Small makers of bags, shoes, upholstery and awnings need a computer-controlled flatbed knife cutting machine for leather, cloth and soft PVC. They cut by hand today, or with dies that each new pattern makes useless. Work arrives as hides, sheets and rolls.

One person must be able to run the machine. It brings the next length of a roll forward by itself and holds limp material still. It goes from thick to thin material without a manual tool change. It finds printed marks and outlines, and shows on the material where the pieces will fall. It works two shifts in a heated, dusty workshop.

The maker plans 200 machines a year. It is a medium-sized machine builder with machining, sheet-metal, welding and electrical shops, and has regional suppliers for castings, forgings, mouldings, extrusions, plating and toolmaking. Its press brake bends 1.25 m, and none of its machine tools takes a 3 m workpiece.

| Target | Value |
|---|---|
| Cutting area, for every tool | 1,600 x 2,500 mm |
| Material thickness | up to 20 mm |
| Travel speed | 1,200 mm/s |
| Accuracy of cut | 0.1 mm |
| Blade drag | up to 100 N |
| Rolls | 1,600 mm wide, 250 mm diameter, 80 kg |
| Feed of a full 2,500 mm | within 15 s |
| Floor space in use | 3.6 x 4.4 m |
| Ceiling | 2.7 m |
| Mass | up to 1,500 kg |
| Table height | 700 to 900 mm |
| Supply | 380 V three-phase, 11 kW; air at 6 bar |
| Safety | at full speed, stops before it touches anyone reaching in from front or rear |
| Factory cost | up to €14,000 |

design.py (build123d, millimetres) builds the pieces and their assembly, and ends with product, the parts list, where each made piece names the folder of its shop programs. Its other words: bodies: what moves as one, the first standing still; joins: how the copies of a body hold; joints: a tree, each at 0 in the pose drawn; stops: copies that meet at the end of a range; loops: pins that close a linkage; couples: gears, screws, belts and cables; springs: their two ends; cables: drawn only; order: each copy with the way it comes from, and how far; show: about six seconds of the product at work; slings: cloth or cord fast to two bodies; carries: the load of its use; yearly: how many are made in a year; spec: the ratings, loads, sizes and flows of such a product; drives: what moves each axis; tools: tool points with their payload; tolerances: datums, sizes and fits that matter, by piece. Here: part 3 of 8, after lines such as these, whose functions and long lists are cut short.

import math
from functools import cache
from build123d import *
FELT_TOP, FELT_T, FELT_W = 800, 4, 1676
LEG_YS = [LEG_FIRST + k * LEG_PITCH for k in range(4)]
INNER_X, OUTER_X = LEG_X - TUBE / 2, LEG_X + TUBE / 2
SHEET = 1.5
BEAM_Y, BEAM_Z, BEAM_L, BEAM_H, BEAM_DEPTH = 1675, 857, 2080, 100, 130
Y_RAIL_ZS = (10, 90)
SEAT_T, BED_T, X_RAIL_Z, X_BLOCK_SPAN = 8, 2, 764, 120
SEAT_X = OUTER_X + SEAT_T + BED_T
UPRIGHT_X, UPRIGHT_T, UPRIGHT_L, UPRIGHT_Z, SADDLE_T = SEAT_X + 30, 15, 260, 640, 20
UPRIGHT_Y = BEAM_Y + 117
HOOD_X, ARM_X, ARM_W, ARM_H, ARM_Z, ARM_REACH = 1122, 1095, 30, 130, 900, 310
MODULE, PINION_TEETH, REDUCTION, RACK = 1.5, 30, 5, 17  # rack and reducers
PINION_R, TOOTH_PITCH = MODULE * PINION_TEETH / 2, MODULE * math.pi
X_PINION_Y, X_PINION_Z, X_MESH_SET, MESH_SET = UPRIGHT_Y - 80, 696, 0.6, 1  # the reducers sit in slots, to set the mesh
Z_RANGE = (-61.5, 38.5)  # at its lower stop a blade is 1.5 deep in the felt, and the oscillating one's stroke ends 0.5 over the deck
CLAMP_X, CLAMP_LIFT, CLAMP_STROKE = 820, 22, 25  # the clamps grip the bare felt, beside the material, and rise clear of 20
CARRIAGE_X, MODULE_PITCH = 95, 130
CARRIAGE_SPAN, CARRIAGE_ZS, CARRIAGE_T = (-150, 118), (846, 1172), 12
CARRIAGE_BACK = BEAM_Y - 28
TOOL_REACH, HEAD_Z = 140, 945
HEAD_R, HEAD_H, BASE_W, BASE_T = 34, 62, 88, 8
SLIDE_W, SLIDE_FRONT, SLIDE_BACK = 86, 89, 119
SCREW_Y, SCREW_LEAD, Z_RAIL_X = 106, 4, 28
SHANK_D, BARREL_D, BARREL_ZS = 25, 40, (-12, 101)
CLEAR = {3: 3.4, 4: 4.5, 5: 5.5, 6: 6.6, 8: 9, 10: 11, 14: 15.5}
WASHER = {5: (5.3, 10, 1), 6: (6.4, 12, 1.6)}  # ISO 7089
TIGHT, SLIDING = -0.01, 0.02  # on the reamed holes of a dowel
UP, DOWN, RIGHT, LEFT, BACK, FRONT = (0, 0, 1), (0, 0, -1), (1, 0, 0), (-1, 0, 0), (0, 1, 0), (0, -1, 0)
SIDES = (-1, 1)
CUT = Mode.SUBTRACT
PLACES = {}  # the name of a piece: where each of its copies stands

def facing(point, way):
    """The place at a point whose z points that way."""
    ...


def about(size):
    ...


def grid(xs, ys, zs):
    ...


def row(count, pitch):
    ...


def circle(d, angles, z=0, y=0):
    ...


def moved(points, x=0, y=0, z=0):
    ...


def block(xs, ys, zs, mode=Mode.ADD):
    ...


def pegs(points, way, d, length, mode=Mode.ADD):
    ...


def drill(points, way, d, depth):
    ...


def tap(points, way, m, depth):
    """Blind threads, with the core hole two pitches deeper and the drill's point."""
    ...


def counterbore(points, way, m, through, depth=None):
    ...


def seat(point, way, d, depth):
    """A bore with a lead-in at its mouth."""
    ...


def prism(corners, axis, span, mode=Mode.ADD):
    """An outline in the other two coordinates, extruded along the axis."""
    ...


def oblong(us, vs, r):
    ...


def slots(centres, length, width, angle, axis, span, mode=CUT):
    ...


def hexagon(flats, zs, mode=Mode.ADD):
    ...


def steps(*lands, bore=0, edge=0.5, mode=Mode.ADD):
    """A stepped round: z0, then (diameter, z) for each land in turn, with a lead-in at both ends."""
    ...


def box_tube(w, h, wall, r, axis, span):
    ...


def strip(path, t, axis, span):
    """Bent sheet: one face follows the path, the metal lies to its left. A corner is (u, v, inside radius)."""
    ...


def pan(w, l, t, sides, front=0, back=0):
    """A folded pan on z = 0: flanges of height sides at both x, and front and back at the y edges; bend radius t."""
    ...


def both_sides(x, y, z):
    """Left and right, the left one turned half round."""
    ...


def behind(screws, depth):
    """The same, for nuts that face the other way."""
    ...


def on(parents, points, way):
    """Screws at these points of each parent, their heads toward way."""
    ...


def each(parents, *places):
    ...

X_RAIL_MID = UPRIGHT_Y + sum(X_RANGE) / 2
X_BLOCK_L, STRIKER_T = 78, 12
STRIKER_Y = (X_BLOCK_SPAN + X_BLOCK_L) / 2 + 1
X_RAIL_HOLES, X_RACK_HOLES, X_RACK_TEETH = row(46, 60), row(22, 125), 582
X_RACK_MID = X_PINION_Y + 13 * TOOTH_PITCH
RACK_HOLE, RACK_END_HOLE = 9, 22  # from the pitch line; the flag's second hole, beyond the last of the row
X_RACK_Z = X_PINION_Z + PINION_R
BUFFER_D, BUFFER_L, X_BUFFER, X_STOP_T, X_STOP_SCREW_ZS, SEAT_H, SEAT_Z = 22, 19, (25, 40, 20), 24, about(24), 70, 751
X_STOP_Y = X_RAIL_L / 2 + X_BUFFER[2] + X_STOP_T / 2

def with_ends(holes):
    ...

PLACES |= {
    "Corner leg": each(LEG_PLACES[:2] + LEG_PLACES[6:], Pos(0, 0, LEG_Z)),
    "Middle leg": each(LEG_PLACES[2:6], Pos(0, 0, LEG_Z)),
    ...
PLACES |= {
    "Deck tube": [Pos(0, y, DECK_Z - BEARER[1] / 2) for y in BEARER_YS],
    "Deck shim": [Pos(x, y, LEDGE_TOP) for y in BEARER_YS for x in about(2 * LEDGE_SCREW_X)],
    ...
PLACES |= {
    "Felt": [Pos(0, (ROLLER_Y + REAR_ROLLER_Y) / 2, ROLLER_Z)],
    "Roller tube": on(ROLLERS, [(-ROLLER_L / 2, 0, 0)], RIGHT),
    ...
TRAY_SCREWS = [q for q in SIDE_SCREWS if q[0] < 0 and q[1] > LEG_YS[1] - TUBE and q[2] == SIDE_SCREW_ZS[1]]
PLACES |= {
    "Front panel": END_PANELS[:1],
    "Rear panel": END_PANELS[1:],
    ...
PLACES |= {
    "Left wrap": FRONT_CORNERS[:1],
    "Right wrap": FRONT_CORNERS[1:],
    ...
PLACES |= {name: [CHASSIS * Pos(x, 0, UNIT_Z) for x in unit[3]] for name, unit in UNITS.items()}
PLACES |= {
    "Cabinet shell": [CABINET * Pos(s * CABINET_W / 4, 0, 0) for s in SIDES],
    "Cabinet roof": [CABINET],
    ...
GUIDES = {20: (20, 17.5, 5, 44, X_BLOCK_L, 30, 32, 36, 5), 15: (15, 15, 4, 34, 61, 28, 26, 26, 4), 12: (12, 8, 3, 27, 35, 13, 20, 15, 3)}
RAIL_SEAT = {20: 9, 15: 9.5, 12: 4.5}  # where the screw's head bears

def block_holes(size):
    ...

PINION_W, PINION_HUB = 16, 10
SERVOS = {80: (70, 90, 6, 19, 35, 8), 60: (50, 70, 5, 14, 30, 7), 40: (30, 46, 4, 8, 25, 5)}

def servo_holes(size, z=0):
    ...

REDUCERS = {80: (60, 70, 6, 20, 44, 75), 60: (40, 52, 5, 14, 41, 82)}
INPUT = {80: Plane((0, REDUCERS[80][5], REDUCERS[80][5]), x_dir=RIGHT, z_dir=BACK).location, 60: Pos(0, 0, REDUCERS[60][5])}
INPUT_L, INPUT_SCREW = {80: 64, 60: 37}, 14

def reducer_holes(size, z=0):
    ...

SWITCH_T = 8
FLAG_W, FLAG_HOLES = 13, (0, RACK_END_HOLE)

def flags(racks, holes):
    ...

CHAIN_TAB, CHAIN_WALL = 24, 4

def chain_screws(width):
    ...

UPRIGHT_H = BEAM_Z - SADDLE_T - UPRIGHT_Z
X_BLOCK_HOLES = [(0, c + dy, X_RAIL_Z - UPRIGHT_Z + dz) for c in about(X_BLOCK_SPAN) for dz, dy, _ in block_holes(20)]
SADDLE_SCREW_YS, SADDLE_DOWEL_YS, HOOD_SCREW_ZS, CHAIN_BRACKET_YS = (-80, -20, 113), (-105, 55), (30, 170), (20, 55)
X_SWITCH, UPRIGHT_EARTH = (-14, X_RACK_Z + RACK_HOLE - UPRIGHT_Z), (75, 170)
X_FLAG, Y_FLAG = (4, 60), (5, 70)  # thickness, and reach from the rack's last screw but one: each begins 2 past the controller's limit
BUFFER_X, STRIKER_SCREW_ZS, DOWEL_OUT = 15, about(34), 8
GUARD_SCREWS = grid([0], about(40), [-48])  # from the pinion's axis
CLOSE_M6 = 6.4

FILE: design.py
@cache
def make_upright():
    """The same on both sides; the origin is under its middle."""
    face, axis = -UPRIGHT_T / 2, (X_PINION_Y - UPRIGHT_Y, X_PINION_Z - UPRIGHT_Z)
    with BuildPart() as p:
        block(about(UPRIGHT_T), about(UPRIGHT_L), (0, UPRIGHT_H))
        drill(moved(X_BLOCK_HOLES, x=face), RIGHT, CLEAR[5], UPRIGHT_T)
        slots([axis], REDUCERS[80][0] + 2 * X_MESH_SET, REDUCERS[80][0], 90, "x", about(UPRIGHT_T))
        slots([(axis[0] + u, axis[1] + v) for u, v, _ in reducer_holes(80)], CLOSE_M6 + 2 * X_MESH_SET, CLOSE_M6, 90, "x", about(UPRIGHT_T))
        drill(moved(GUARD_SCREWS, face, *axis), RIGHT, CLEAR[4], UPRIGHT_T)
        drill(grid([face], about(2 * STRIKER_Y + STRIKER_T), [X_RAIL_Z - UPRIGHT_Z + z for z in STRIKER_SCREW_ZS]), RIGHT, CLEAR[6], UPRIGHT_T)
        drill(grid([0], SADDLE_DOWEL_YS, [UPRIGHT_H]), DOWN, 6 + TIGHT, 20 - DOWEL_OUT)
        drill([(face, *X_SWITCH)], RIGHT, 3, UPRIGHT_T)
        drill([(face, X_SWITCH[0] + 40, X_SWITCH[1])], RIGHT, 12, UPRIGHT_T)
        drill([(face, *UPRIGHT_EARTH)], RIGHT, 6, UPRIGHT_T)
        tap(grid([0], SADDLE_SCREW_YS, [UPRIGHT_H]), DOWN, 6, 14)
        tap(grid([0], CHAIN_BRACKET_YS, [0]), UP, 5, 12)
        for s in SIDES:
            tap(grid([0], [s * UPRIGHT_L / 2], HOOD_SCREW_ZS), (0, -s, 0), 4, 9)
    return p.part


SADDLE_IN = 940
BEAM_SCREW_XS = (955, 1020)
BEAM_SCREWS, BEAM_DOWELS = grid(BEAM_SCREW_XS, (30, 100), [0]), grid(BEAM_SCREW_XS, [65], [0])
ARM_SCREW_YS, ARM_SCREW_Z, END_HOOD_X = (10, 100), -SADDLE_T / 2, (ARM_X + BEAM_L / 2 + 1) / 2
SADDLE_WINDOW = ((1046, 1084), (22, 112))


@cache
def make_saddle(side):
    """The origin is on its top, over the upright's inner face and under the beam's face. Both are dowelled to the beam; only the left one is to its upright,
    so that the right one takes up the rails' distance."""
    mid = UPRIGHT_Y - BEAM_Y
    with BuildPart() as p:
        block((SADDLE_IN - UPRIGHT_X, ARM_X - UPRIGHT_X), (0, mid + UPRIGHT_L / 2), (-SADDLE_T, 0))
        counterbore(grid([UPRIGHT_T / 2], [mid + y for y in SADDLE_SCREW_YS], [0]), DOWN, 6, SADDLE_T)
        drill(moved(BEAM_SCREWS, x=-UPRIGHT_X), DOWN, CLEAR[8], SADDLE_T)
        drill(moved(BEAM_DOWELS, x=-UPRIGHT_X), DOWN, 6 + TIGHT, SADDLE_T)
        prism(oblong([x - UPRIGHT_X for x in SADDLE_WINDOW[0]], SADDLE_WINDOW[1], 10), "z", (-SADDLE_T, 0), CUT)
        tap(grid([ARM_X - UPRIGHT_X], ARM_SCREW_YS, [ARM_SCREW_Z]), LEFT, 6, 12)
        tap([(END_HOOD_X - UPRIGHT_X, 0, ARM_SCREW_Z)], BACK, 4, 10)
        if side < 0:
            drill(grid([UPRIGHT_T / 2], [mid + y for y in SADDLE_DOWEL_YS], [0]), DOWN, 6 + SLIDING, SADDLE_T)
            mirror(about=Plane.YZ, mode=Mode.REPLACE)
    return p.part


HOOD_ZS = (UPRIGHT_Z - 4, ARM_Z - ARM_H / 2 - 1)


@cache
def make_drive_hood():
    """A pan on its outer face, open below for the cables and the motor's heat."""
    deep, high = HOOD_X - UPRIGHT_X, HOOD_ZS[1] - HOOD_ZS[0]
    with BuildPart() as p:
        pan(UPRIGHT_L + 2 * SHEET, high, SHEET, deep, back=HOOD_X - ARM_X + 10)
        for s in SIDES:
            drill([(s * (UPRIGHT_L / 2 + SHEET), z + UPRIGHT_Z - sum(HOOD_ZS) / 2, deep - UPRIGHT_T / 2) for z in HOOD_SCREW_ZS], (-s, 0, 0), 4.8, SHEET)
    return p.part


END_HOOD_YS, ARM_WALL, ARM_HOLE = (-SHEET, 133), 2, (60, 10)
ARM_FRONT, ARM_REAR, PLUG_L = -ARM_REACH, END_HOOD_YS[1], 16


@cache
def make_end_hood():
    """Welded to the sensor arm, and screwed to the saddle's front edge."""
    half, high = (END_HOOD_YS[1] - END_HOOD_YS[0]) / 2, ARM_Z + ARM_H / 2 - BEAM_Z - 3
    with BuildPart() as p:
        strip([(half, 0), (half, high, SHEET), (-half, high, SHEET), (-half, -SADDLE_T)], SHEET, "x", about(ARM_X - BEAM_L / 2 - 1))
        drill([(0, -half, ARM_SCREW_Z)], BACK, 4.8, SHEET)
    return p.part


@cache
def make_sensor_arm(side):
    """The origin is on the middle of its inner face, level with the beam's face."""
    bolts = grid([0], ARM_SCREW_YS, [BEAM_Z + ARM_SCREW_Z - ARM_Z])
    with BuildPart() as p:
        with Locations((ARM_W / 2, 0, 0)):
            add(make_arm_tube())
        drill(bolts, RIGHT, CLEAR[6], ARM_WALL)
        drill(moved(bolts, x=ARM_W), LEFT, 12, ARM_WALL)
        drill([(0, *ARM_HOLE)], RIGHT, 14, ARM_WALL)
        drill([(0, ARM_FRONT + PLUG_L / 2, 0)], RIGHT, 3.2, ARM_WALL)
        if side < 0:
            mirror(about=Plane.YZ, mode=Mode.REPLACE)
    return p.part


def make_arm_tube():
    with BuildPart(mode=Mode.PRIVATE) as p:
        box_tube(ARM_W, ARM_H, ARM_WALL, 3, "y", (ARM_FRONT, ARM_REAR))
    return p.part


SENSOR_CAP, CAP_EDGE, CAP_WINDOW = (36, 36, 136), 2.5, (18, 5)
ARM_PLUG, LOW_RAY = (ARM_W - 2 * ARM_WALL - 0.5, ARM_H - 2 * ARM_WALL - 0.5), 57  # the lower ray is 43 over the felt, under the carriage's 46
BARRIER, BARRIER_R, CAP_POCKET = (14, 12), 5.5, (16, 121, 24)
TAIL_H, TAIL_L, TAIL_RAY = 90, 182, 157  # the rear ray is 60 behind the chain's tray
TAIL_DROP = (ARM_H - TAIL_H) / 2


@cache
def make_sensor_cap():
    """Plugs into the front of either sensor arm; the light barrier lies on the pocket's floor, and looks out toward -x."""
    w, depth, h = SENSOR_CAP
    with BuildPart() as p:
        block(about(w), (-depth, 0), about(h))
        chamfer(p.edges().filter_by(Axis.Y), CAP_EDGE)
        chamfer(p.edges().group_by(Axis.Y)[0], CAP_EDGE)
        prism(oblong(about(ARM_PLUG[0]), about(ARM_PLUG[1]), 2), "y", (0, PLUG_L))
        prism(oblong(about(CAP_POCKET[0]), about(CAP_POCKET[1]), BARRIER_R), "y", (-CAP_POCKET[2], PLUG_L), CUT)
        slots([(-depth / 2, 0)], *CAP_WINDOW, 90, "x", (-w / 2, 0))
        drill(grid([-w / 2], [-depth / 2], about(2 * LOW_RAY)), RIGHT, 4, w / 2)  # the lower window, for either side
        drill([(-ARM_PLUG[0] / 2, PLUG_L / 2, 0)], RIGHT, 2.3, 8)
    return p.part


@cache
def make_arm_tail(side):
    """Welded to the sensor arm's end, it carries the rear light barrier. Its top is 3 under the Y chain's tray, so that the chain's bend rolls out over it"""
    with BuildPart() as p:
        box_tube(ARM_W, TAIL_H, ARM_WALL, 3, "y", (0, TAIL_L))
        drill(grid([-side * ARM_W / 2], [TAIL_RAY], (TAIL_DROP, TAIL_DROP - LOW_RAY)), (side, 0, 0), 5.5, ARM_WALL)
    return p.part


@cache
def make_arm_step():
    """Closes the sensor arm's end over the tail"""
    with BuildPart() as p:
        prism([(-ARM_W / 2, 0), (ARM_W / 2, 0), (ARM_W / 2, ARM_H - TAIL_H, 3), (-ARM_W / 2, ARM_H - TAIL_H, 3)], "y", (0, ARM_WALL))
    return p.part


@cache
def make_tube_plug(w, h, wall, r):
    """Its ribs, which grip the tube's raw bore, are drawn as a plain skirt"""
    with BuildPart() as p:
        prism(oblong(about(w), about(h), r), "z", (0, 4))
        box_tube(w - 2 * wall + 0.06, h - 2 * wall + 0.06, 1.5, 2.5, "z", (-14, 0))
    return p.part


@cache
def make_light_barrier():
    """The origin is on its upper ray."""
    with BuildPart() as p:
        prism(oblong(about(BARRIER[0]), (-LOW_RAY - 3, 12), BARRIER_R), "y", about(BARRIER[1]))
    return p.part


@cache
def make_tapping_screw(d, length):
    with BuildPart() as p:
        steps(-length, (d, 0), (round(1.92 * d, 1), round(0.8 * d, 1)), edge=0.6)
    return p.part


X_CHAIN = (96, 35, 100)  # width, height, radius
X_CHAIN_X, X_CHAIN_END, X_CHAIN_FIXED, X_CHAIN_BEND = -1020, 1900, 1880, 2560
CHAIN_BRACKET_T = 8
X_TRAY_Z, X_TRAY_YS = UPRIGHT_Z - CHAIN_BRACKET_T - X_CHAIN[1] - 2 * X_CHAIN[2], (LEG_YS[1] - 40, LEG_YS[3] - 9)


@cache
def make_chain_bracket():
    """Under the left upright; the X chain's moving end hangs on it."""
    x, y = X_CHAIN_X + UPRIGHT_X + UPRIGHT_T / 2, X_CHAIN_END - CHAIN_TAB / 2 - UPRIGHT_Y
    with BuildPart() as p:
        prism([(20, 10, 3), (20, y + 12, 3), (x - 50, y + 12, 3), (x - 50, y - 12, 3), (-8, y - 12, 5), (-8, 10, 3)], "z", (-CHAIN_BRACKET_T, 0))
        drill(grid([0], CHAIN_BRACKET_YS, [0]), DOWN, CLEAR[5], CHAIN_BRACKET_T)
        drill(grid([x + dx for dx in chain_screws(X_CHAIN[0])], [y], [0]), DOWN, 5, CHAIN_BRACKET_T)
    return p.part


X_TRAY = (140, 50, 4)


@cache
def make_x_tray():
    """An angle, its corner on the origin's line along y."""
    w, h, t = X_TRAY
    with BuildPart() as p:
        prism([(0, -t), (0, h - t), (-t, h - t), (-t, 0), (-w, 0), (-w, -t)], "y", (0, X_TRAY_YS[1] - X_TRAY_YS[0]))
        drill([(0, y - X_TRAY_YS[0], z - X_TRAY_Z) for _, y, z in TRAY_SCREWS], LEFT, CLEAR[5], t)
        drill(grid([X_CHAIN_X + OUTER_X + SHEET + x for x in chain_screws(X_CHAIN[0])], [X_CHAIN_FIXED - CHAIN_TAB / 2 - X_TRAY_YS[0]], [0]), DOWN, CLEAR[5], t)
    return p.part


def seat_frame(side, y, z):
    """On a seat bar's face: x up, z outward."""
    return Plane((side * SEAT_X, y, z), x_dir=UP, z_dir=(side, 0, 0)).location


X_RAILS = [seat_frame(s, X_RAIL_MID, X_RAIL_Z) for s in SIDES]
X_RACKS = [seat_frame(s, X_RACK_MID, X_RACK_Z) for s in SIDES]
X_STOPS = [Pos(s * (SEAT_X - BED_T), X_RAIL_MID + k * X_STOP_Y, X_RAIL_Z) * Rot(0, 0, 90 - 90 * s) for s in SIDES for k in SIDES]
STRIKERS = [Pos(s * UPRIGHT_X, UPRIGHT_Y + y, X_RAIL_Z) * Rot(0, 0, 90 - 90 * s) for s in SIDES for y in about(2 * STRIKER_Y + STRIKER_T)]
GUARDS = both_sides(UPRIGHT_X, X_PINION_Y, X_PINION_Z)
UPRIGHTS = [Pos(s * (UPRIGHT_X + UPRIGHT_T / 2), UPRIGHT_Y, UPRIGHT_Z) for s in SIDES]
X_REDUCERS = [Plane((s * (UPRIGHT_X + UPRIGHT_T), X_PINION_Y, X_PINION_Z), x_dir=(0, 0, -s), z_dir=(s, 0, 0)).location for s in SIDES]
X_SERVOS = [reducer * INPUT[80] * Rot(0, 0, 90 + 90 * s) for s, reducer in zip(SIDES, X_REDUCERS)]
X_PINIONS = each(X_REDUCERS, Pos(0, 0, -REDUCERS[80][4]))
SADDLES = [Pos(s * UPRIGHT_X, BEAM_Y, BEAM_Z) for s in SIDES]
X_SWITCHES = [facing((s * UPRIGHT_X, UPRIGHT_Y + X_SWITCH[0], UPRIGHT_Z + X_SWITCH[1]), (-s, 0, 0)) for s in SIDES]
X_FLAGS = flags(X_RACKS, X_RACK_HOLES)
SENSOR_CAPS = [Pos(s * (ARM_X + ARM_W / 2), BEAM_Y + ARM_FRONT, ARM_Z) * Rot(0, 90 - 90 * s, 0) for s in SIDES]
ARM_TAILS = [Pos(s * (ARM_X + ARM_W / 2), BEAM_Y + ARM_REAR, ARM_Z - TAIL_DROP) for s in SIDES]
RAY_YS = (BEAM_Y + ARM_FRONT - SENSOR_CAP[1] / 2, BEAM_Y + ARM_REAR + TAIL_RAY)
PLACES |= {
    "X rail": X_RAILS,
    "X rail screw": on(X_RAILS, grid([0], X_RAIL_HOLES, [RAIL_SEAT[20]]), UP),
    "X block": [seat_frame(s, UPRIGHT_Y + y, X_RAIL_Z) for s in SIDES for y in about(X_BLOCK_SPAN)],
    "X block screw": [facing((s * (UPRIGHT_X + UPRIGHT_T), UPRIGHT_Y + y, UPRIGHT_Z + z), (s, 0, 0)) for s in SIDES for _, y, z in X_BLOCK_HOLES],
    "X rack": X_RACKS,
    "X rack screw": on(X_RACKS, grid([RACK_HOLE], X_RACK_HOLES[1:-1], [RACK - 5.5]), UP),
    "X flag": X_FLAGS,
    "X flag screw": on(X_FLAGS, grid([0], FLAG_HOLES, [X_FLAG[0]]), UP),
    "X stop": X_STOPS,
    "X stop screw": on(X_STOPS, grid([17.5], [0], X_STOP_SCREW_ZS), RIGHT),
    "X buffer": [facing((s * (SEAT_X - BED_T + BUFFER_X), X_RAIL_MID + k * (X_STOP_Y - X_STOP_T / 2), X_RAIL_Z), (0, -k, 0)) * Rot(0, 0, 90) for s in SIDES for k in SIDES],
    "X striker": STRIKERS,
    "Striker screw": on(STRIKERS, grid([UPRIGHT_T], [0], STRIKER_SCREW_ZS), RIGHT),
    "Pinion guard": GUARDS,
    "Guard screw": on(GUARDS, moved(GUARD_SCREWS, x=UPRIGHT_T), RIGHT),
    "Upright": UPRIGHTS,
    "X reducer": X_REDUCERS,
    "X reducer output": X_REDUCERS,
    "X reducer input": each(X_REDUCERS, INPUT[80]),
    "X input screw": on(each(X_REDUCERS, INPUT[80]), [(0, -SERVOS[80][3] / 2 - 6, -INPUT_SCREW)], FRONT),
    "X reducer washer": on(X_REDUCERS, reducer_holes(80, -UPRIGHT_T), DOWN),
    "X reducer screw": on(X_REDUCERS, reducer_holes(80, -UPRIGHT_T - WASHER[6][2]), DOWN),
    "X pinion": X_PINIONS,
    "X pinion screw": on(X_PINIONS, [(REDUCERS[80][3] / 2 + 8, 0, PINION_W + PINION_HUB / 2)], RIGHT),
    "X servo": X_SERVOS,
    "X rotor": X_SERVOS,
    "X servo screw": on(X_SERVOS, servo_holes(80, SERVOS[80][5]), UP),
    "X switch": X_SWITCHES,
    "X switch screw": each(X_SWITCHES, Pos(0, 0, SWITCH_T - 3.5)),
    "Left saddle": SADDLES[:1],
    "Right saddle": SADDLES[1:],
    "Saddle screw": on(UPRIGHTS, grid([0], SADDLE_SCREW_YS, [UPRIGHT_H + SADDLE_T - 6.5]), UP),
    "Upright dowel": on(UPRIGHTS[:1], grid([0], SADDLE_DOWEL_YS, [UPRIGHT_H + DOWEL_OUT - 20]), UP),
    "Saddle dowel": [Pos(s * x, BEAM_Y + y, BEAM_Z + DOWEL_OUT - 20) for s in SIDES for x, y, _ in BEAM_DOWELS],
    "Drive hood": [Plane((s * HOOD_X, UPRIGHT_Y, sum(HOOD_ZS) / 2), x_dir=(0, -s, 0), z_dir=(-s, 0, 0)).location for s in SIDES],
    "Drive hood screw": [upright * facing((0, k * (UPRIGHT_L / 2 + SHEET), z), (0, k, 0)) for upright in UPRIGHTS for k in SIDES for z in HOOD_SCREW_ZS],
    "End hood": [Pos(s * END_HOOD_X, BEAM_Y + sum(END_HOOD_YS) / 2, BEAM_Z) for s in SIDES],
    "End hood screw": [facing((s * END_HOOD_X, BEAM_Y - SHEET, BEAM_Z + ARM_SCREW_Z), FRONT) for s in SIDES],
    "Left sensor arm": [Pos(-ARM_X, BEAM_Y, ARM_Z)],
    "Right sensor arm": [Pos(ARM_X, BEAM_Y, ARM_Z)],
    "Sensor arm screw": [facing((s * (ARM_X + ARM_WALL), BEAM_Y + y, BEAM_Z + ARM_SCREW_Z), (s, 0, 0)) for s in SIDES for y in ARM_SCREW_YS],
    "Sensor arm grommet": [facing((s * ARM_X, BEAM_Y + ARM_HOLE[0], ARM_Z + ARM_HOLE[1]), (-s, 0, 0)) for s in SIDES],
    "Sensor cap": SENSOR_CAPS,
    "Left arm tail": ARM_TAILS[:1],
    "Right arm tail": ARM_TAILS[1:],
    "Arm step": each(ARM_TAILS, Pos(0, 0, TAIL_H / 2)),
    "Tail plug": on(ARM_TAILS, [(0, TAIL_L, 0)], BACK),
    "Light barrier": [Pos(s * (ARM_X + (ARM_W - room + BARRIER[0]) / 2), y, ARM_Z) for s in SIDES for y, room in zip(RAY_YS, (CAP_POCKET[0], ARM_W - 2 * ARM_WALL))],
    "Sensor cap screw": [facing((s * ARM_X, BEAM_Y + ARM_FRONT + PLUG_L / 2, ARM_Z), (-s, 0, 0)) for s in SIDES],
    "Chain bracket": UPRIGHTS[:1],
    "Chain bracket screw": on(UPRIGHTS[:1], grid([0], CHAIN_BRACKET_YS, [-CHAIN_BRACKET_T]), DOWN),
    "X chain tray": [Pos(-OUTER_X - SHEET, X_TRAY_YS[0], X_TRAY_Z)],
    "X tray screw": [facing((-OUTER_X - SHEET - X_TRAY[2], y, z), LEFT) for _, y, z in TRAY_SCREWS],
    "X chain": [Pos(X_CHAIN_X, X_CHAIN_BEND, X_TRAY_Z + X_CHAIN[1] / 2 + X_CHAIN[2]) * Rot(0, 0, -90)],
    "X chain foot screw": [Pos(X_CHAIN_X + x, X_CHAIN_FIXED - CHAIN_TAB / 2, X_TRAY_Z + CHAIN_WALL) for x in chain_screws(X_CHAIN[0])],
    "X chain head screw": [facing((X_CHAIN_X + x, X_CHAIN_END - CHAIN_TAB / 2, UPRIGHT_Z - CHAIN_BRACKET_T - CHAIN_WALL), DOWN) for x in chain_screws(X_CHAIN[0])],
}
PLACES["X chain nut"] = behind(PLACES["X chain foot screw"], CHAIN_WALL + X_TRAY[2])


# ---------------------------------------------------------------- beam: origin at the middle of its face's lower edge
BEAM_FLOOR, BEAM_RIM = 78, 115
BEAM_SECTION = [(0, 0, 1), (BEAM_DEPTH, 0, 2), (BEAM_DEPTH, BEAM_RIM, 2), (110, BEAM_RIM, 1), (110, BEAM_RIM - 6, 1), (124, BEAM_RIM - 6, 2), (124, BEAM_FLOOR, 2), (10, BEAM_FLOOR, 2), (10, BEAM_H, 1), (0, BEAM_H, 1)]
BEAM_VOID = [(13, 10, 1), (124, 10, 4), (124, 70, 4), (10, 70, 4), (10, 19), (13, 16)]
Y_RAIL_HOLES, Y_RACK_HOLES, Y_RACK_TEETH = row(35, 60), row(16, 125), 412
Y_RACK_Y, Y_DRIVE_X = 29.5, -16  # the pitch line behind the beam's face; the pinion from the carriage's origin
Y_RACK_MID = CARRIAGE_X + Y_DRIVE_X - 17 * TOOTH_PITCH
Y_STOP_X, Y_STOP_T, Y_STOP_OUT, Y_STOP_SCREWS = BEAM_L / 2 - 6, 12, 45, about(22)
RAIL_EDGE = (2, 3)  # height and width of the datum edge that each rail is pushed against

CLAMP_Y, CLAMP_SCREWS = 40, grid(about(74), [-4], [0])
CLAMP_BORES, CLAMP_BORE = grid(about(22), [0], [0]), 32  # two holes that run into each other let the top of a clamp's cylinder into the beam
Y_CHAIN = (75, 30, 80)  # width, height, radius
Y_CHAIN_Y, Y_CHAIN_BEND, Y_CHAIN_FIXED, Y_CHAIN_END = 190, -563, -150, -50  # at the left stop its bend lies behind the sensor arm and over its tail, 16 clear of both
Y_TRAY_Z, Y_TRAY_W, Y_TRAY_XS, Y_TRAY_SCREWS, Y_TRAY_SCREW_Z = 71, 100, (-BEAM_L / 2, -120), (-980, -700, -440, -180), 45
BEAM_CABLE_EXIT = (60, 40)


@cache
def make_beam():
    """An extrusion; the seats of both rails are ground flat in one set-up."""
    with BuildPart() as p:
        prism(BEAM_SECTION, "x", about(BEAM_L))
        prism(BEAM_VOID, "x", about(BEAM_L), CUT)
        for s, z in zip(SIDES, Y_RAIL_ZS):
            edge, (high, wide) = z - s * GUIDES[15][0] / 2, RAIL_EDGE
            prism([(0, edge), (-high, edge, 0.5), (-high, edge - s * wide, 0.5), (0, edge - s * wide)], "x", about(BEAM_L))
        tap(grid(Y_RAIL_HOLES, [0], Y_RAIL_ZS[:1]), BACK, 4, 9)
        drill(grid(Y_RAIL_HOLES, [0], Y_RAIL_ZS[1:]), BACK, 4, 10)
        drill(grid([Y_RACK_MID + x for x in with_ends(Y_RACK_HOLES)], [Y_RACK_Y - RACK_HOLE], [BEAM_FLOOR]), DOWN, 5, 8)
        drill(grid(about(2 * Y_STOP_X), [0], [BEAM_H / 2 + z for z in Y_STOP_SCREWS]), BACK, 5, 10)
        drill([(s * x, y, 0) for s in SIDES for x, y, _ in BEAM_SCREWS], UP, 8, 10)
        drill([(s * x, y, 0) for s in SIDES for x, y, _ in BEAM_DOWELS], UP, 6 + SLIDING, 10)
        drill(grid(about(2 * UPRIGHT_X + UPRIGHT_T), [UPRIGHT_Y - BEAM_Y + y for y in SADDLE_SCREW_YS[:2]], [0]), UP, 12, BEAM_FLOOR)  # for the saddles' screws
        drill([q for s in SIDES for q in moved(CLAMP_BORES, s * CLAMP_X, CLAMP_Y)], UP, CLAMP_BORE, 10)
        drill([q for s in SIDES for q in moved(CLAMP_SCREWS, s * CLAMP_X, CLAMP_Y)], UP, 5, 10)
        drill(grid(Y_TRAY_SCREWS, [BEAM_DEPTH], [Y_TRAY_SCREW_Z]), FRONT, 5, 6)
        drill(grid([BEAM_CABLE_EXIT[0] + 40 * k for k in range(3)], [BEAM_DEPTH], [BEAM_CABLE_EXIT[1]]), FRONT, 25, 6)
    return p.part


@cache
def make_y_stop():
    with BuildPart() as p:
        block(about(Y_STOP_T), (-Y_STOP_OUT, 0), about(44))
        counterbore(grid([0], [-Y_STOP_OUT], Y_STOP_SCREWS), BACK, 5, Y_STOP_OUT)
        drill([(-Y_STOP_T / 2, -33, 0)], RIGHT, 6, Y_STOP_T)
    return p.part


@cache
def make_y_tray():
    """An angle behind the beam, its shelf on z = 0"""
    with BuildPart() as p:
        prism([(0, 0), (0, -40), (4, -40), (4, -4), (Y_TRAY_W, -4), (Y_TRAY_W, 0)], "x", Y_TRAY_XS)
        drill(grid(Y_TRAY_SCREWS, [0], [Y_TRAY_SCREW_Z - Y_TRAY_Z]), BACK, CLEAR[5], 4)
        drill(grid([Y_CHAIN_FIXED + CHAIN_TAB / 2], [Y_CHAIN_Y - BEAM_DEPTH + y for y in chain_screws(Y_CHAIN[0])], [0]), DOWN, CLEAR[5], 4)
    return p.part


CLAMP_BODY, CLAMP_RODS, CLAMP_PLATE, CLAMP_PAD = (44, 21, 53 + CLAMP_STROKE), about(22), (40, 22, 6), (36, 20, 3)
SHOE, SHOE_T, SHOE_Z = (40, 25, 15), 3, FELT_TOP + CLAMP_PAD[2] - BEAM_Z
SHOE_Y, CLAMP_PLATE_Z = -CLAMP_PLATE[1] / 2 - SHOE_T, SHOE_Z + SHOE_T
SHOE_SCREWS = grid(about(10), [0], [SHOE_T + CLAMP_PLATE[2] / 2])
RAM_HOLES = moved(SHOE_SCREWS, 0, SHOE_Y + SHOE_T, SHOE_Z)
CLAMP_FOOT = CLAMP_PLATE_Z + CLAMP_PLATE[2] + CLAMP_LIFT + 1
CLAMP_TOP = CLAMP_FOOT + CLAMP_BODY[2]
CLAMP_ELBOW = 10  # the hose's elbow on the cylinder, 4 under the roof of the beam's hollow
BRACKET_W, BRACKET_T, BRACKET_TAB, BRACKET_FRONT = 96, 3, 22, -13
CYLINDER_SCREWS = grid(about(36), [CLAMP_BODY[1] / 2], [CLAMP_FOOT + 9])


@cache
def make_clamp_bracket():
    """Its web carries the cylinder, and its two tabs are screwed under the beam."""
    web, right = CLAMP_BODY[1] / 2, [(BRACKET_W / 2 - 10, CLAMP_FOOT, 3), (BRACKET_W / 2, CLAMP_FOOT + 10, 3), (BRACKET_W / 2, -7)]
    with BuildPart() as p:
        prism(right + [(-c[0], *c[1:]) for c in right[::-1]], "y", (web, web + BRACKET_T))
        for s in SIDES:
            strip([(web + BRACKET_T, -3 * BRACKET_T), (web + BRACKET_T, 0, BRACKET_T), (BRACKET_FRONT, 0)], BRACKET_T, "x", (s * BRACKET_W / 2, s * (BRACKET_W / 2 - BRACKET_TAB)))
        drill(CLAMP_SCREWS, DOWN, CLEAR[5], BRACKET_T)
        drill(CYLINDER_SCREWS, BACK, CLEAR[4], BRACKET_T)
    return p.part


@cache
def make_clamp_cylinder():
    """Twin-rod air cylinder with two sensor grooves; its top, the hose's elbow and the hose are in the beam. Its stroke is longer than the pad's lift, so that it presses."""
    w, depth, _ = CLAMP_BODY
    with BuildPart() as p:
        prism(oblong(about(w), about(depth), 2), "z", (CLAMP_FOOT, CLAMP_TOP))
        block(about(CLAMP_ELBOW), about(8), (CLAMP_TOP, CLAMP_TOP + CLAMP_ELBOW))
        for x in about(12):
            block((x - 1.5, x + 1.5), (-depth / 2, 2 - depth / 2), (CLAMP_FOOT, CLAMP_TOP), CUT)
        drill(grid(CLAMP_RODS, [0], [CLAMP_TOP - 14]), DOWN, 16.1, CLAMP_STROKE + 20)
        drill(grid(CLAMP_RODS, [0], [CLAMP_FOOT]), UP, 8.08, 30)
        drill(CYLINDER_SCREWS, FRONT, 4, 9)
    return p.part


@cache
def make_clamp_ram():
    pistons = grid(CLAMP_RODS, [0], [CLAMP_TOP - 14 - CLAMP_LIFT])
    with BuildPart() as p:
        prism(oblong(about(CLAMP_PLATE[0]), about(CLAMP_PLATE[1]), 2), "z", (CLAMP_PLATE_Z, CLAMP_PLATE_Z + CLAMP_PLATE[2]))
        pegs(pistons, DOWN, 8, pistons[0][2] - CLAMP_PLATE_Z)
        pegs(pistons, DOWN, 16, 20)
        drill(RAM_HOLES, BACK, 3, 6.5)
    return p.part


@cache
def make_clamp_shoe():
    """An angle that carries the pad; the origin is on its corner."""
    w, depth, h = SHOE
    with BuildPart() as p:
        prism([(0, 0), (depth, 0), (depth, SHOE_T), (SHOE_T, SHOE_T), (SHOE_T, h), (0, h)], "x", about(w))
        drill(SHOE_SCREWS, BACK, CLEAR[3], SHOE_T)
    return p.part


@cache
def make_clamp_pad():
    with BuildPart() as p:
        prism(oblong(about(CLAMP_PAD[0]), about(CLAMP_PAD[1]), 3), "z", (-CLAMP_PAD[2], 0))
    return p.part


@cache
def make_junction_box(w, h):
    """A wiring box with two lugs, its back on y = 0."""
    with BuildPart() as p:
        prism(oblong(about(w), about(h), 4), "y", (0, 26))
        block(about(14), (0, 3), about(h + 24))
        drill(grid([0], [0], about(h + 13)), BACK, CLEAR[4], 3)
    return p.part


BEAM = Pos(0, BEAM_Y, BEAM_Z)
Y_RAILS = [BEAM * Plane((0, 0, z), x_dir=DOWN, z_dir=FRONT).location for z in Y_RAIL_ZS]
Y_RACK = BEAM * Pos(Y_RACK_MID, Y_RACK_Y, BEAM_FLOOR) * Rot(0, 0, -90)
Y_FLAGS = flags([Y_RACK], Y_RACK_HOLES)
Y_STOPS = [BEAM * Pos(s * Y_STOP_X, 0, BEAM_H / 2) for s in SIDES]
CLAMPS = [BEAM * Pos(s * CLAMP_X, CLAMP_Y, 0) for s in SIDES]
Y_CHAIN_TOP = Y_TRAY_Z + Y_CHAIN[1] + 2 * Y_CHAIN[2]
PLACES |= {
    "Beam": [BEAM],
    "Beam screw": on([BEAM], [(s * x, y, -SADDLE_T) for s in SIDES for x, y, _ in BEAM_SCREWS], DOWN),
    "Y rail": Y_RAILS,
    "Y rail screw": on(Y_RAILS, grid([0], Y_RAIL_HOLES, [RAIL_SEAT[15]]), UP),
    "Y rack": [Y_RACK],
    "Y rack screw": on([Y_RACK], grid([RACK_HOLE], Y_RACK_HOLES[1:-1], [RACK - 5.5]), UP),
    "Y flag": Y_FLAGS,
    "Y flag screw": on(Y_FLAGS, grid([0], FLAG_HOLES, [Y_FLAG[0]]), UP),
    "Y stop": Y_STOPS,
    "Y stop screw": on(Y_STOPS, grid([0], [5.5 - Y_STOP_OUT], Y_STOP_SCREWS), FRONT),
    "Y buffer": [stop * facing((-s * Y_STOP_T / 2, -33, 0), (-s, 0, 0)) for s, stop in zip(SIDES, Y_STOPS)],
    "Y chain tray": [BEAM * Pos(0, BEAM_DEPTH, Y_TRAY_Z)],
    "Y tray screw": on([BEAM], grid(Y_TRAY_SCREWS, [BEAM_DEPTH + 4], [Y_TRAY_SCREW_Z]), BACK),
    "Y chain": [BEAM * Pos(Y_CHAIN_BEND, Y_CHAIN_Y, Y_TRAY_Z + Y_CHAIN[1] / 2 + Y_CHAIN[2])],
    "Y chain foot screw": on([BEAM], grid([Y_CHAIN_FIXED + CHAIN_TAB / 2], [Y_CHAIN_Y + y for y in chain_screws(Y_CHAIN[0])], [Y_TRAY_Z + CHAIN_WALL]), UP),
    "Y chain head screw": on([BEAM], grid([Y_CHAIN_END + CHAIN_TAB / 2], [Y_CHAIN_Y + y for y in chain_screws(Y_CHAIN[0])], [Y_CHAIN_TOP - CHAIN_WALL]), DOWN),
    "Clamp cylinder": CLAMPS,
    "Clamp ram": CLAMPS,
    "Clamp bracket": CLAMPS,
    "Clamp screw": on(CLAMPS, moved(CLAMP_SCREWS, z=-BRACKET_T), DOWN),
    "Cylinder screw": on(CLAMPS, moved(CYLINDER_SCREWS, y=BRACKET_T), BACK),
    "Clamp shoe": each(CLAMPS, Pos(0, SHOE_Y, SHOE_Z)),
    "Shoe screw": on(CLAMPS, moved(SHOE_SCREWS, 0, SHOE_Y, SHOE_Z), FRONT),
    "Clamp pad": each(CLAMPS, Pos(0, 0, SHOE_Z)),
}
PLACES["Y chain nut"] = behind(PLACES["Y chain foot screw"], CHAIN_WALL + 4)


# ---------------------------------------------------------------- carriage: origin on the back of its plate, between the tools, level with the beam's underside
PLATE_ZS = tuple(z - BEAM_Z for z in CARRIAGE_ZS)
Y_BLOCKS = grid([Y_DRIVE_X + x for x in about(178)], [0], Y_RAIL_ZS)
Y_BLOCK_HOLES = [(x + dx, 0, z + dz) for x, _, z in Y_BLOCKS for dz, dx, _ in block_holes(15)]
PLATE_MID = sum(CARRIAGE_SPAN) / 2
MODULE_XS, MODULE_Z = [PLATE_MID + x for x in about(MODULE_PITCH)], HEAD_Z - BEAM_Z  # about the plate's middle, so that both tools reach both edges of the material
MODULE_LOW_SCREWS, MODULE_HIGH_SCREWS = grid(about(48), [0], [-88.5]), grid(about(24), [0], [150])  # the low ones stand between the guide blocks' screws, the high ones clear of the Y motor
MODULE_DOWELS = grid([0], [0], (-38, 130))
Y_DRIVE_Y, Y_DRIVE_Z, Y_DRIVE_T = BEAM_Y - CARRIAGE_BACK + Y_RACK_Y + PINION_R, 109, 12
Y_DRIVE_SCREWS = grid([Y_DRIVE_X + x for x in row(3, 42)], [0], [Y_DRIVE_Z + Y_DRIVE_T / 2])
CHAIN_ARM_X = Y_CHAIN_END + CHAIN_TAB / 2 - CARRIAGE_X + 4
CHAIN_ARM_SCREWS = grid([CHAIN_ARM_X + x for x in about(14)], [0], [Y_CHAIN_TOP + 6])
BOARD, BOARD_AT, BOARD_STAND = (76, 100), (72, 0, 182), 8
BOARD_PLUGS = [(-14, 8), (22, 8), (-21, -42), (-7, -42), (-14, 42), (8, 42), (7, -42), (21, -42)]  # supply, knife, Z1, C1, Y, pointer, Z2, C2
BOARD_HOLES = grid(about(BOARD[0] - 9), about(BOARD[1] - 9), [0])
JUNCTION, JUNCTION_AT = (54, 60), (-98, 0, 176)
MODULE_CABLE_HOLES = grid([x + 30 for x in MODULE_XS], [0], [MODULE_Z + 200])
CAMERA_AT, CAMERA_SCREW_ZS = (PLATE_MID, -CARRIAGE_T, 80), (46, 60)
POINTER_AT, POINTER_SCREWS = (-135, -CARRIAGE_T, 75), grid([-10.5], [0], about(12))  # left of the modules, over the Y buffer
HOOD_SCREWS, Y_SWITCH_Y, Y_SWITCH_LEAD = (150, 290), -PINION_R - RACK_HOLE, 44  # the last two from the pinion's axis


@cache
def make_carriage_plate():
    front, t = -CARRIAGE_T, CARRIAGE_T
    with BuildPart() as p:
        block(CARRIAGE_SPAN, (front, 0), PLATE_ZS)
        counterbore(moved(Y_BLOCK_HOLES + Y_DRIVE_SCREWS + CHAIN_ARM_SCREWS, y=front), BACK, 4, t)
        drill([q for x in MODULE_XS for q in moved(MODULE_LOW_SCREWS, x, 0, MODULE_Z)], FRONT, 5, t)
        drill([q for x in MODULE_XS for q in moved(MODULE_HIGH_SCREWS, x, 0, MODULE_Z)], FRONT, CLEAR[5], t)
        drill([q for x in MODULE_XS for q in moved(MODULE_DOWELS, x, 0, MODULE_Z)], FRONT, 6 + TIGHT, t)
        drill([(BOARD_AT[0] + x, 0, BOARD_AT[2] + z) for x, z, _ in BOARD_HOLES], FRONT, 3, t)
        drill(moved(grid([0], [0], about(JUNCTION[1] + 13)), *JUNCTION_AT), FRONT, 4, t)
        drill(grid([CAMERA_AT[0]], [0], [CAMERA_AT[2] + z for z in CAMERA_SCREW_ZS]) + moved(POINTER_SCREWS, POINTER_AT[0], 0, POINTER_AT[2]), FRONT, 4, t)
        drill(MODULE_CABLE_HOLES, FRONT, 22, t)
        drill([(CAMERA_AT[0], 0, 160), (POINTER_AT[0], 0, POINTER_AT[2] + 120)], FRONT, 9, t)
        for x, way in zip(CARRIAGE_SPAN, (RIGHT, LEFT)):
            tap(grid([x], [front / 2], HOOD_SCREWS), way, 4, 9)
    return p.part


@cache
def make_y_drive_plate():
    """The origin is on the pinion's axis."""
    with BuildPart() as p:
        prism([(-56, -Y_DRIVE_Y), (56, -Y_DRIVE_Y), (56, 36, 12), (-56, 36, 12)], "z", (0, Y_DRIVE_T))
        slots([(0, 0)], REDUCERS[60][0] + 2 * MESH_SET, REDUCERS[60][0], 90, "z", (0, Y_DRIVE_T))
        slots([hole[:2] for hole in reducer_holes(60)], CLEAR[5] + 2 * MESH_SET, CLEAR[5], 90, "z", (0, Y_DRIVE_T))
        drill([(0, Y_SWITCH_Y, 0)], UP, 3, Y_DRIVE_T)
        drill([(Y_SWITCH_LEAD, Y_SWITCH_Y, 0)], UP, 9, Y_DRIVE_T)
        tap([(x - Y_DRIVE_X, -Y_DRIVE_Y, Y_DRIVE_T / 2) for x, _, _ in Y_DRIVE_SCREWS], BACK, 4, 14)
    return p.part


CHAIN_ARM_REACH = BEAM_Y - CARRIAGE_BACK + Y_CHAIN_Y


@cache
def make_chain_arm():
    with BuildPart() as p:
        block(about(25), (0, CHAIN_ARM_REACH + Y_CHAIN[0] / 2), (0, 12))
        tap(grid(about(14), [0], [6]), BACK, 4, 14)
        drill(grid([-4], [CHAIN_ARM_REACH + y for y in chain_screws(Y_CHAIN[0])], [0]), UP, 5, 12)
    return p.part


CARRIAGE_HOOD = (CARRIAGE_SPAN[1] - CARRIAGE_SPAN[0] + 2 * SHEET, 146, 192)
CARRIAGE_HOOD_TOP = PLATE_ZS[1] + 3


@cache
def make_carriage_hood():
    """A pan on its top; the rear flange has a notch for the chain's arm and the cables."""
    w, depth, high = CARRIAGE_HOOD
    with BuildPart() as p:
        pan(w, depth, SHEET, high, back=high)
        prism(oblong((w / 2 - 125, w / 2 - SHEET - 0.2), (30, high + 10), 0.1), "y", (depth / 2 - SHEET, depth / 2), CUT)
        for s in SIDES:
            drill([(s * w / 2, CARRIAGE_T / 2 - depth / 2, CARRIAGE_HOOD_TOP - z) for z in HOOD_SCREWS], (-s, 0, 0), 4.8, SHEET)
    return p.part


@cache
def make_head_board():
    """FR4, 1.6 thick, on four spacers"""
    with BuildPart() as p:
        block(about(BOARD[0]), about(BOARD[1]), (0, 1.6))
        drill(BOARD_HOLES, UP, 3.2, 1.6)
    return p.part


@cache
def make_spacer_screw(height):
    """A hexagon spacer M3, male-female."""
    with BuildPart() as p:
        hexagon(5.5, (0, height))
        pegs([(0, 0, 0)], DOWN, 3, 6)
        drill([(0, 0, height)], DOWN, 3, 6)
    return p.part


CAMERA_HOLES = grid(about(16), [0], [0])


@cache
def make_camera_bracket():
    with BuildPart() as p:
        block(about(28), (-10, 0), (-16, 68))
        drill(grid([0], [0], CAMERA_SCREW_ZS), FRONT, CLEAR[4], 10)
        counterbore(CAMERA_HOLES, FRONT, 3, 10)
    return p.part


@cache
def make_mark_camera():
    with BuildPart() as p:
        prism(oblong(about(29), (-29, 0), 2), "z", (-20, 22))
        pegs([(0, -14.5, 22)], UP, 12, 16)
        drill(CAMERA_HOLES, FRONT, 3, 6)
        drill([(0, -14.5, -20)], UP, 25.4, 4)  # C mount
    return p.part


@cache
def make_mark_lens():
    with BuildPart() as p:
        steps(-48, (29, -34), (27, -30), (29, -16), (27, 0), (25.4, 4))
        drill([(0, 0, -48)], UP, 22, 3)
    return p.part


@cache
def make_pointer_clamp():
    with BuildPart() as p:
        block((-15, 8.5), (-42, 0), about(24))
        drill(POINTER_SCREWS, FRONT, CLEAR[4], 42)
        drill([(0, -28, -12)], UP, 12.1, 24)
        drill([(0, -42, 0)], BACK, 4, 10)
    return p.part


@cache
def make_pointer():
    with BuildPart() as p:
        steps(-52, (12, 58), (6, 76))
    return p.part


CARRIAGE = Pos(CARRIAGE_X, CARRIAGE_BACK, BEAM_Z)
Y_REDUCER = CARRIAGE * Pos(Y_DRIVE_X, Y_DRIVE_Y, Y_DRIVE_Z + Y_DRIVE_T)
Y_TURNING = Y_REDUCER * Rot(0, 0, -90)
Y_SERVO, Y_PINION = Y_REDUCER * INPUT[60] * Rot(0, 0, 180), Y_TURNING * Pos(0, 0, -REDUCERS[60][4])
Y_SWITCH = Y_REDUCER * Pos(0, Y_SWITCH_Y, -Y_DRIVE_T) * Rot(180, 0, 0)
HEAD_BOARD = CARRIAGE * facing(BOARD_AT, BACK)
MARK_CAMERA, POINTER = CARRIAGE * Pos(CAMERA_AT), CARRIAGE * Pos(POINTER_AT)
PLACES |= {
    "Y block": [CARRIAGE * Plane((x, GUIDES[15][5], z), x_dir=DOWN, z_dir=FRONT).location for x, _, z in Y_BLOCKS],
    "Y block screw": on([CARRIAGE], moved(Y_BLOCK_HOLES, y=4.5 - CARRIAGE_T), FRONT),
    "Carriage plate": [CARRIAGE],
    "Y drive plate": [Y_REDUCER * Pos(0, 0, -Y_DRIVE_T)],
    "Y drive screw": on([CARRIAGE], moved(Y_DRIVE_SCREWS, y=4.5 - CARRIAGE_T), FRONT),
    "Y reducer": [Y_REDUCER],
    "Y reducer output": [Y_TURNING],
    "Y reducer input": [Y_REDUCER * INPUT[60]],
    "Y input screw": on([Y_REDUCER * INPUT[60]], [(0, -SERVOS[60][3] / 2 - 4, -INPUT_SCREW)], FRONT),
    "Y reducer washer": on([Y_REDUCER], reducer_holes(60, -Y_DRIVE_T), DOWN),
    "Y reducer screw": on([Y_REDUCER], reducer_holes(60, -Y_DRIVE_T - WASHER[5][2]), DOWN),
    "Y pinion": [Y_PINION],
    "Y pinion screw": on([Y_PINION], [(REDUCERS[60][3] / 2 + 8, 0, PINION_W + PINION_HUB / 2)], RIGHT),
    "Y servo": [Y_SERVO],
    "Y rotor": [Y_SERVO],
    "Y servo screw": on([Y_SERVO], servo_holes(60, SERVOS[60][5]), UP),
    "Y switch": [Y_SWITCH],
    "Y switch screw": [Y_SWITCH * Pos(0, 0, SWITCH_T - 3.5)],
    "Chain arm": [CARRIAGE * Pos(CHAIN_ARM_X, 0, Y_CHAIN_TOP)],
    "Chain arm screw": on([CARRIAGE], moved(CHAIN_ARM_SCREWS, y=4.5 - CARRIAGE_T), FRONT),
    "Carriage hood": [CARRIAGE * Pos(sum(CARRIAGE_SPAN) / 2, CARRIAGE_HOOD[1] / 2 - CARRIAGE_T, CARRIAGE_HOOD_TOP) * Rot(0, 180, 0)],
    "Carriage hood screw": [CARRIAGE * facing((x + s * SHEET, -CARRIAGE_T / 2, z), (s, 0, 0)) for s, x in zip(SIDES, CARRIAGE_SPAN) for z in HOOD_SCREWS],
    "Head board": [HEAD_BOARD * Pos(0, 0, BOARD_STAND)],
    "Board spacer": on([HEAD_BOARD], BOARD_HOLES, UP),
    "Board screw": on([HEAD_BOARD], moved(BOARD_HOLES, z=BOARD_STAND + 1.6), UP),
    "Junction box": [CARRIAGE * Pos(JUNCTION_AT)],
    "Junction screw": on([CARRIAGE * Pos(JUNCTION_AT)], grid([0], [3], about(JUNCTION[1] + 13)), BACK),
    "Camera bracket": [MARK_CAMERA],
    "Camera bracket screw": on([MARK_CAMERA], grid([0], [-10], CAMERA_SCREW_ZS), FRONT),
    "Mark camera": [MARK_CAMERA * Pos(0, -10, 0)],
    "Mark lens": [MARK_CAMERA * Pos(0, -24.5, -20)],
    "Mark camera screw": on([MARK_CAMERA], moved(CAMERA_HOLES, y=-3.5), BACK),
    "Pointer clamp": [POINTER],
    "Pointer clamp screw": on([POINTER], moved(POINTER_SCREWS, y=-42), FRONT),
    "Pointer": [POINTER * Pos(0, -28, 0)],
    "Pointer set screw": on([POINTER], [(0, -42, 0)], FRONT),
}


# ---------------------------------------------------------------- tool module: origin on the tool's axis, under the head
BASE_Y, BASE_ZS = TOOL_REACH - BASE_T, (-95, 170)
Z_BLOCK_ZS, Z_RAIL_L, Z_RAIL_HOLES, SLIDE_FOOT = (0, 42), 178, row(7, 25), -22
Z_STOP_TOP = Z_BLOCK_ZS[0] - GUIDES[12][4] / 2 + Z_RANGE[0]
Z_RAIL_MID = Z_STOP_TOP + Z_RAIL_L / 2
Z_STOP_SCREWS = grid(about(72), [0], [Z_STOP_TOP - 6])
HOUSING_Z, HOUSING_H, STOOL_H = HEAD_H + Z_RANGE[1], 18, 51
STOOL_Z = HOUSING_Z + HOUSING_H
STOOL_GAP = 0.3  # the bearings stand proud of their housing, so that the stool bears on their outer rings
HOUSING_SCREWS = grid(about(48), [0], [HOUSING_Z + HOUSING_H / 2])
STOOL_SCREWS = circle(SERVOS[40][1], (135, 315))
COVER_SCREW_ZS, HOUSING_W, Z_SWITCH_AT = (82, 132), 60, (97, HOUSING_Z + 4.5)  # the switch is on the housing's side
Z_TARGET = (HOUSING_W / 2 + SWITCH_T / 2, Z_SWITCH_AT[0] + 16, HEAD_H)  # a steel spacer screw, which passes 1 mm from the switch's end
Z_TARGET_H = 10  # it covers the switch's face before the slide meets its upper stop
Z_BLOCK_HOLES = [(s * Z_RAIL_X + x, 0, middle + z) for s in SIDES for middle in Z_BLOCK_ZS for x, z, _ in block_holes(12)]
WING_T, WING_SCREWS, WING_DOWELS = 10, grid(about(77), [0], (14.5, 57)), grid(about(77), [0], [24])
NUT_SCREWS = circle(32, (30, 150, 210, 330))
COUPLING_Z, COUPLING_SCREW_ZS, Z_BEARING = 12, (4, 21), (8, 22, 7)


@cache
def make_module_base():
    """Its front lies on y = 0."""
    with BuildPart() as p:
        block(about(BASE_W), (0, BASE_T), BASE_ZS)
        drill(grid(about(2 * Z_RAIL_X), [0], [Z_RAIL_MID + z for z in Z_RAIL_HOLES]), BACK, 3, BASE_T)
        drill(Z_STOP_SCREWS, BACK, 4, BASE_T)
        drill(MODULE_LOW_SCREWS, BACK, CLEAR[5], BASE_T)
        drill(MODULE_HIGH_SCREWS, BACK, 5, BASE_T)
        drill(MODULE_DOWELS, BACK, 6 + SLIDING, BASE_T)
        counterbore(moved(HOUSING_SCREWS, y=BASE_T), FRONT, 4, BASE_T)
        for s in SIDES:
            tap(grid([s * BASE_W / 2], [BASE_T / 2], COVER_SCREW_ZS), (-s, 0, 0), 3, 6)
    return p.part


@cache
def make_z_stop():
    with BuildPart() as p:
        block(about(SLIDE_W), (-10, 0), (BASE_ZS[0] - Z_STOP_TOP, 0))
        counterbore(moved(Z_STOP_SCREWS, 0, -10, -Z_STOP_TOP), BACK, 4, 10)
        counterbore(moved(MODULE_LOW_SCREWS, 0, -10, -Z_STOP_TOP), BACK, 5, 10, 3)
    return p.part


@cache
def make_z_slide():
    """The origin is on the ball screw's axis, level with the head's underside. It rides on two blocks of each rail."""
    front, back = SLIDE_FRONT - SCREW_Y, SLIDE_BACK - SCREW_Y
    with BuildPart() as p:
        block(about(SLIDE_W), (front, back), (SLIDE_FOOT, HEAD_H))
        drill([(0, 0, HEAD_H)], DOWN, 22.1, HEAD_H - SLIDE_FOOT)
        counterbore(moved(Z_BLOCK_HOLES, y=front), BACK, 3, back - front, 13)
        tap(moved(WING_SCREWS, y=front), BACK, 4, 12)
        drill(moved(WING_DOWELS, y=front), BACK, 4 + TIGHT, 7)
        tap(moved(NUT_SCREWS, z=SLIDE_FOOT), UP, 4, 8)
        tap(moved([Z_TARGET], y=-SCREW_Y), DOWN, 3, 7)
    return p.part


@cache
def make_ball_screw():
    """The origin is at the shoulder of its journal. The ball track is drawn as a plain round"""
    with BuildPart() as p:
        steps(-198, (12, 0), (8, 38))
    return p.part


@cache
def make_ball_nut():
    with BuildPart() as p:
        pegs([(0, 0, 0)], DOWN, 42, 8)
        block(about(42), about(30), (-8, 0), Mode.INTERSECT)
        pegs([(0, 0, 0)], UP, 22, 27)
        drill([(0, 0, -8)], UP, 12.06, 35)
        drill(NUT_SCREWS, DOWN, CLEAR[4], 8)
    return p.part


@cache
def make_z_housing():
    """Holds the ball screw's pair of angular contact bearings, back to back; the lock nut preloads them."""
    back, top = BASE_Y - SCREW_Y, HOUSING_H - STOOL_GAP
    with BuildPart() as p:
        block(about(HOUSING_W), (-21, back), (0, top))
        drill([(0, 0, 0)], UP, 17, top)
        seat((0, 0, top), DOWN, Z_BEARING[1], 2 * Z_BEARING[2] - STOOL_GAP)
        tap([(HOUSING_W / 2, Z_SWITCH_AT[0] - SCREW_Y, Z_SWITCH_AT[1] - HOUSING_Z)], LEFT, 3, 7)
        drill(STOOL_SCREWS, UP, 4, top)
        tap(moved(HOUSING_SCREWS, 0, back, -HOUSING_Z), FRONT, 4, 11)
    return p.part


@cache
def make_z_lock_nut():
    with BuildPart() as p:
        steps(0, (12, 4), (16, 9), bore=8)
    return p.part


@cache
def make_coupling():
    with BuildPart() as p:
        steps(0, (20, 8), (18.5, 17), (20, 25), bore=8)
        drill(grid([0], [0], COUPLING_SCREW_ZS), FRONT, 4, 10)
    return p.part


@cache
def make_z_stool():
    """Carries the motor, and clamps the bearings' outer rings."""
    with BuildPart() as p:
        prism(oblong(about(42), about(42), 3), "z", (0, STOOL_H))
        drill([(0, 0, 0)], UP, 18, STOOL_H)
        drill([(0, 0, STOOL_H)], DOWN, SERVOS[40][0], STOOL_H - 3)
        counterbore(moved(STOOL_SCREWS, z=STOOL_H), DOWN, 4, STOOL_H, 11)
        tap(servo_holes(40, STOOL_H), DOWN, 4, 9)
        drill(grid([0], [-21], [COUPLING_Z + z for z in COUPLING_SCREW_ZS]), BACK, 11, 8)  # for the coupling's key
    return p.part


BEARING_LIP, BARREL_BEARING = 3, (BARREL_D, 52, 7)  # 6808
RETAINER_T, RETAINER_SCREWS = 3, circle(60, (30, 150, 270))
STAY, STAY_TOP = (-26, 31), 150
BRIDGE_SCREWS, BRIDGE_H, BELT_SET = grid(about(45), about(22), [0]), 30, 1
NECK = 27
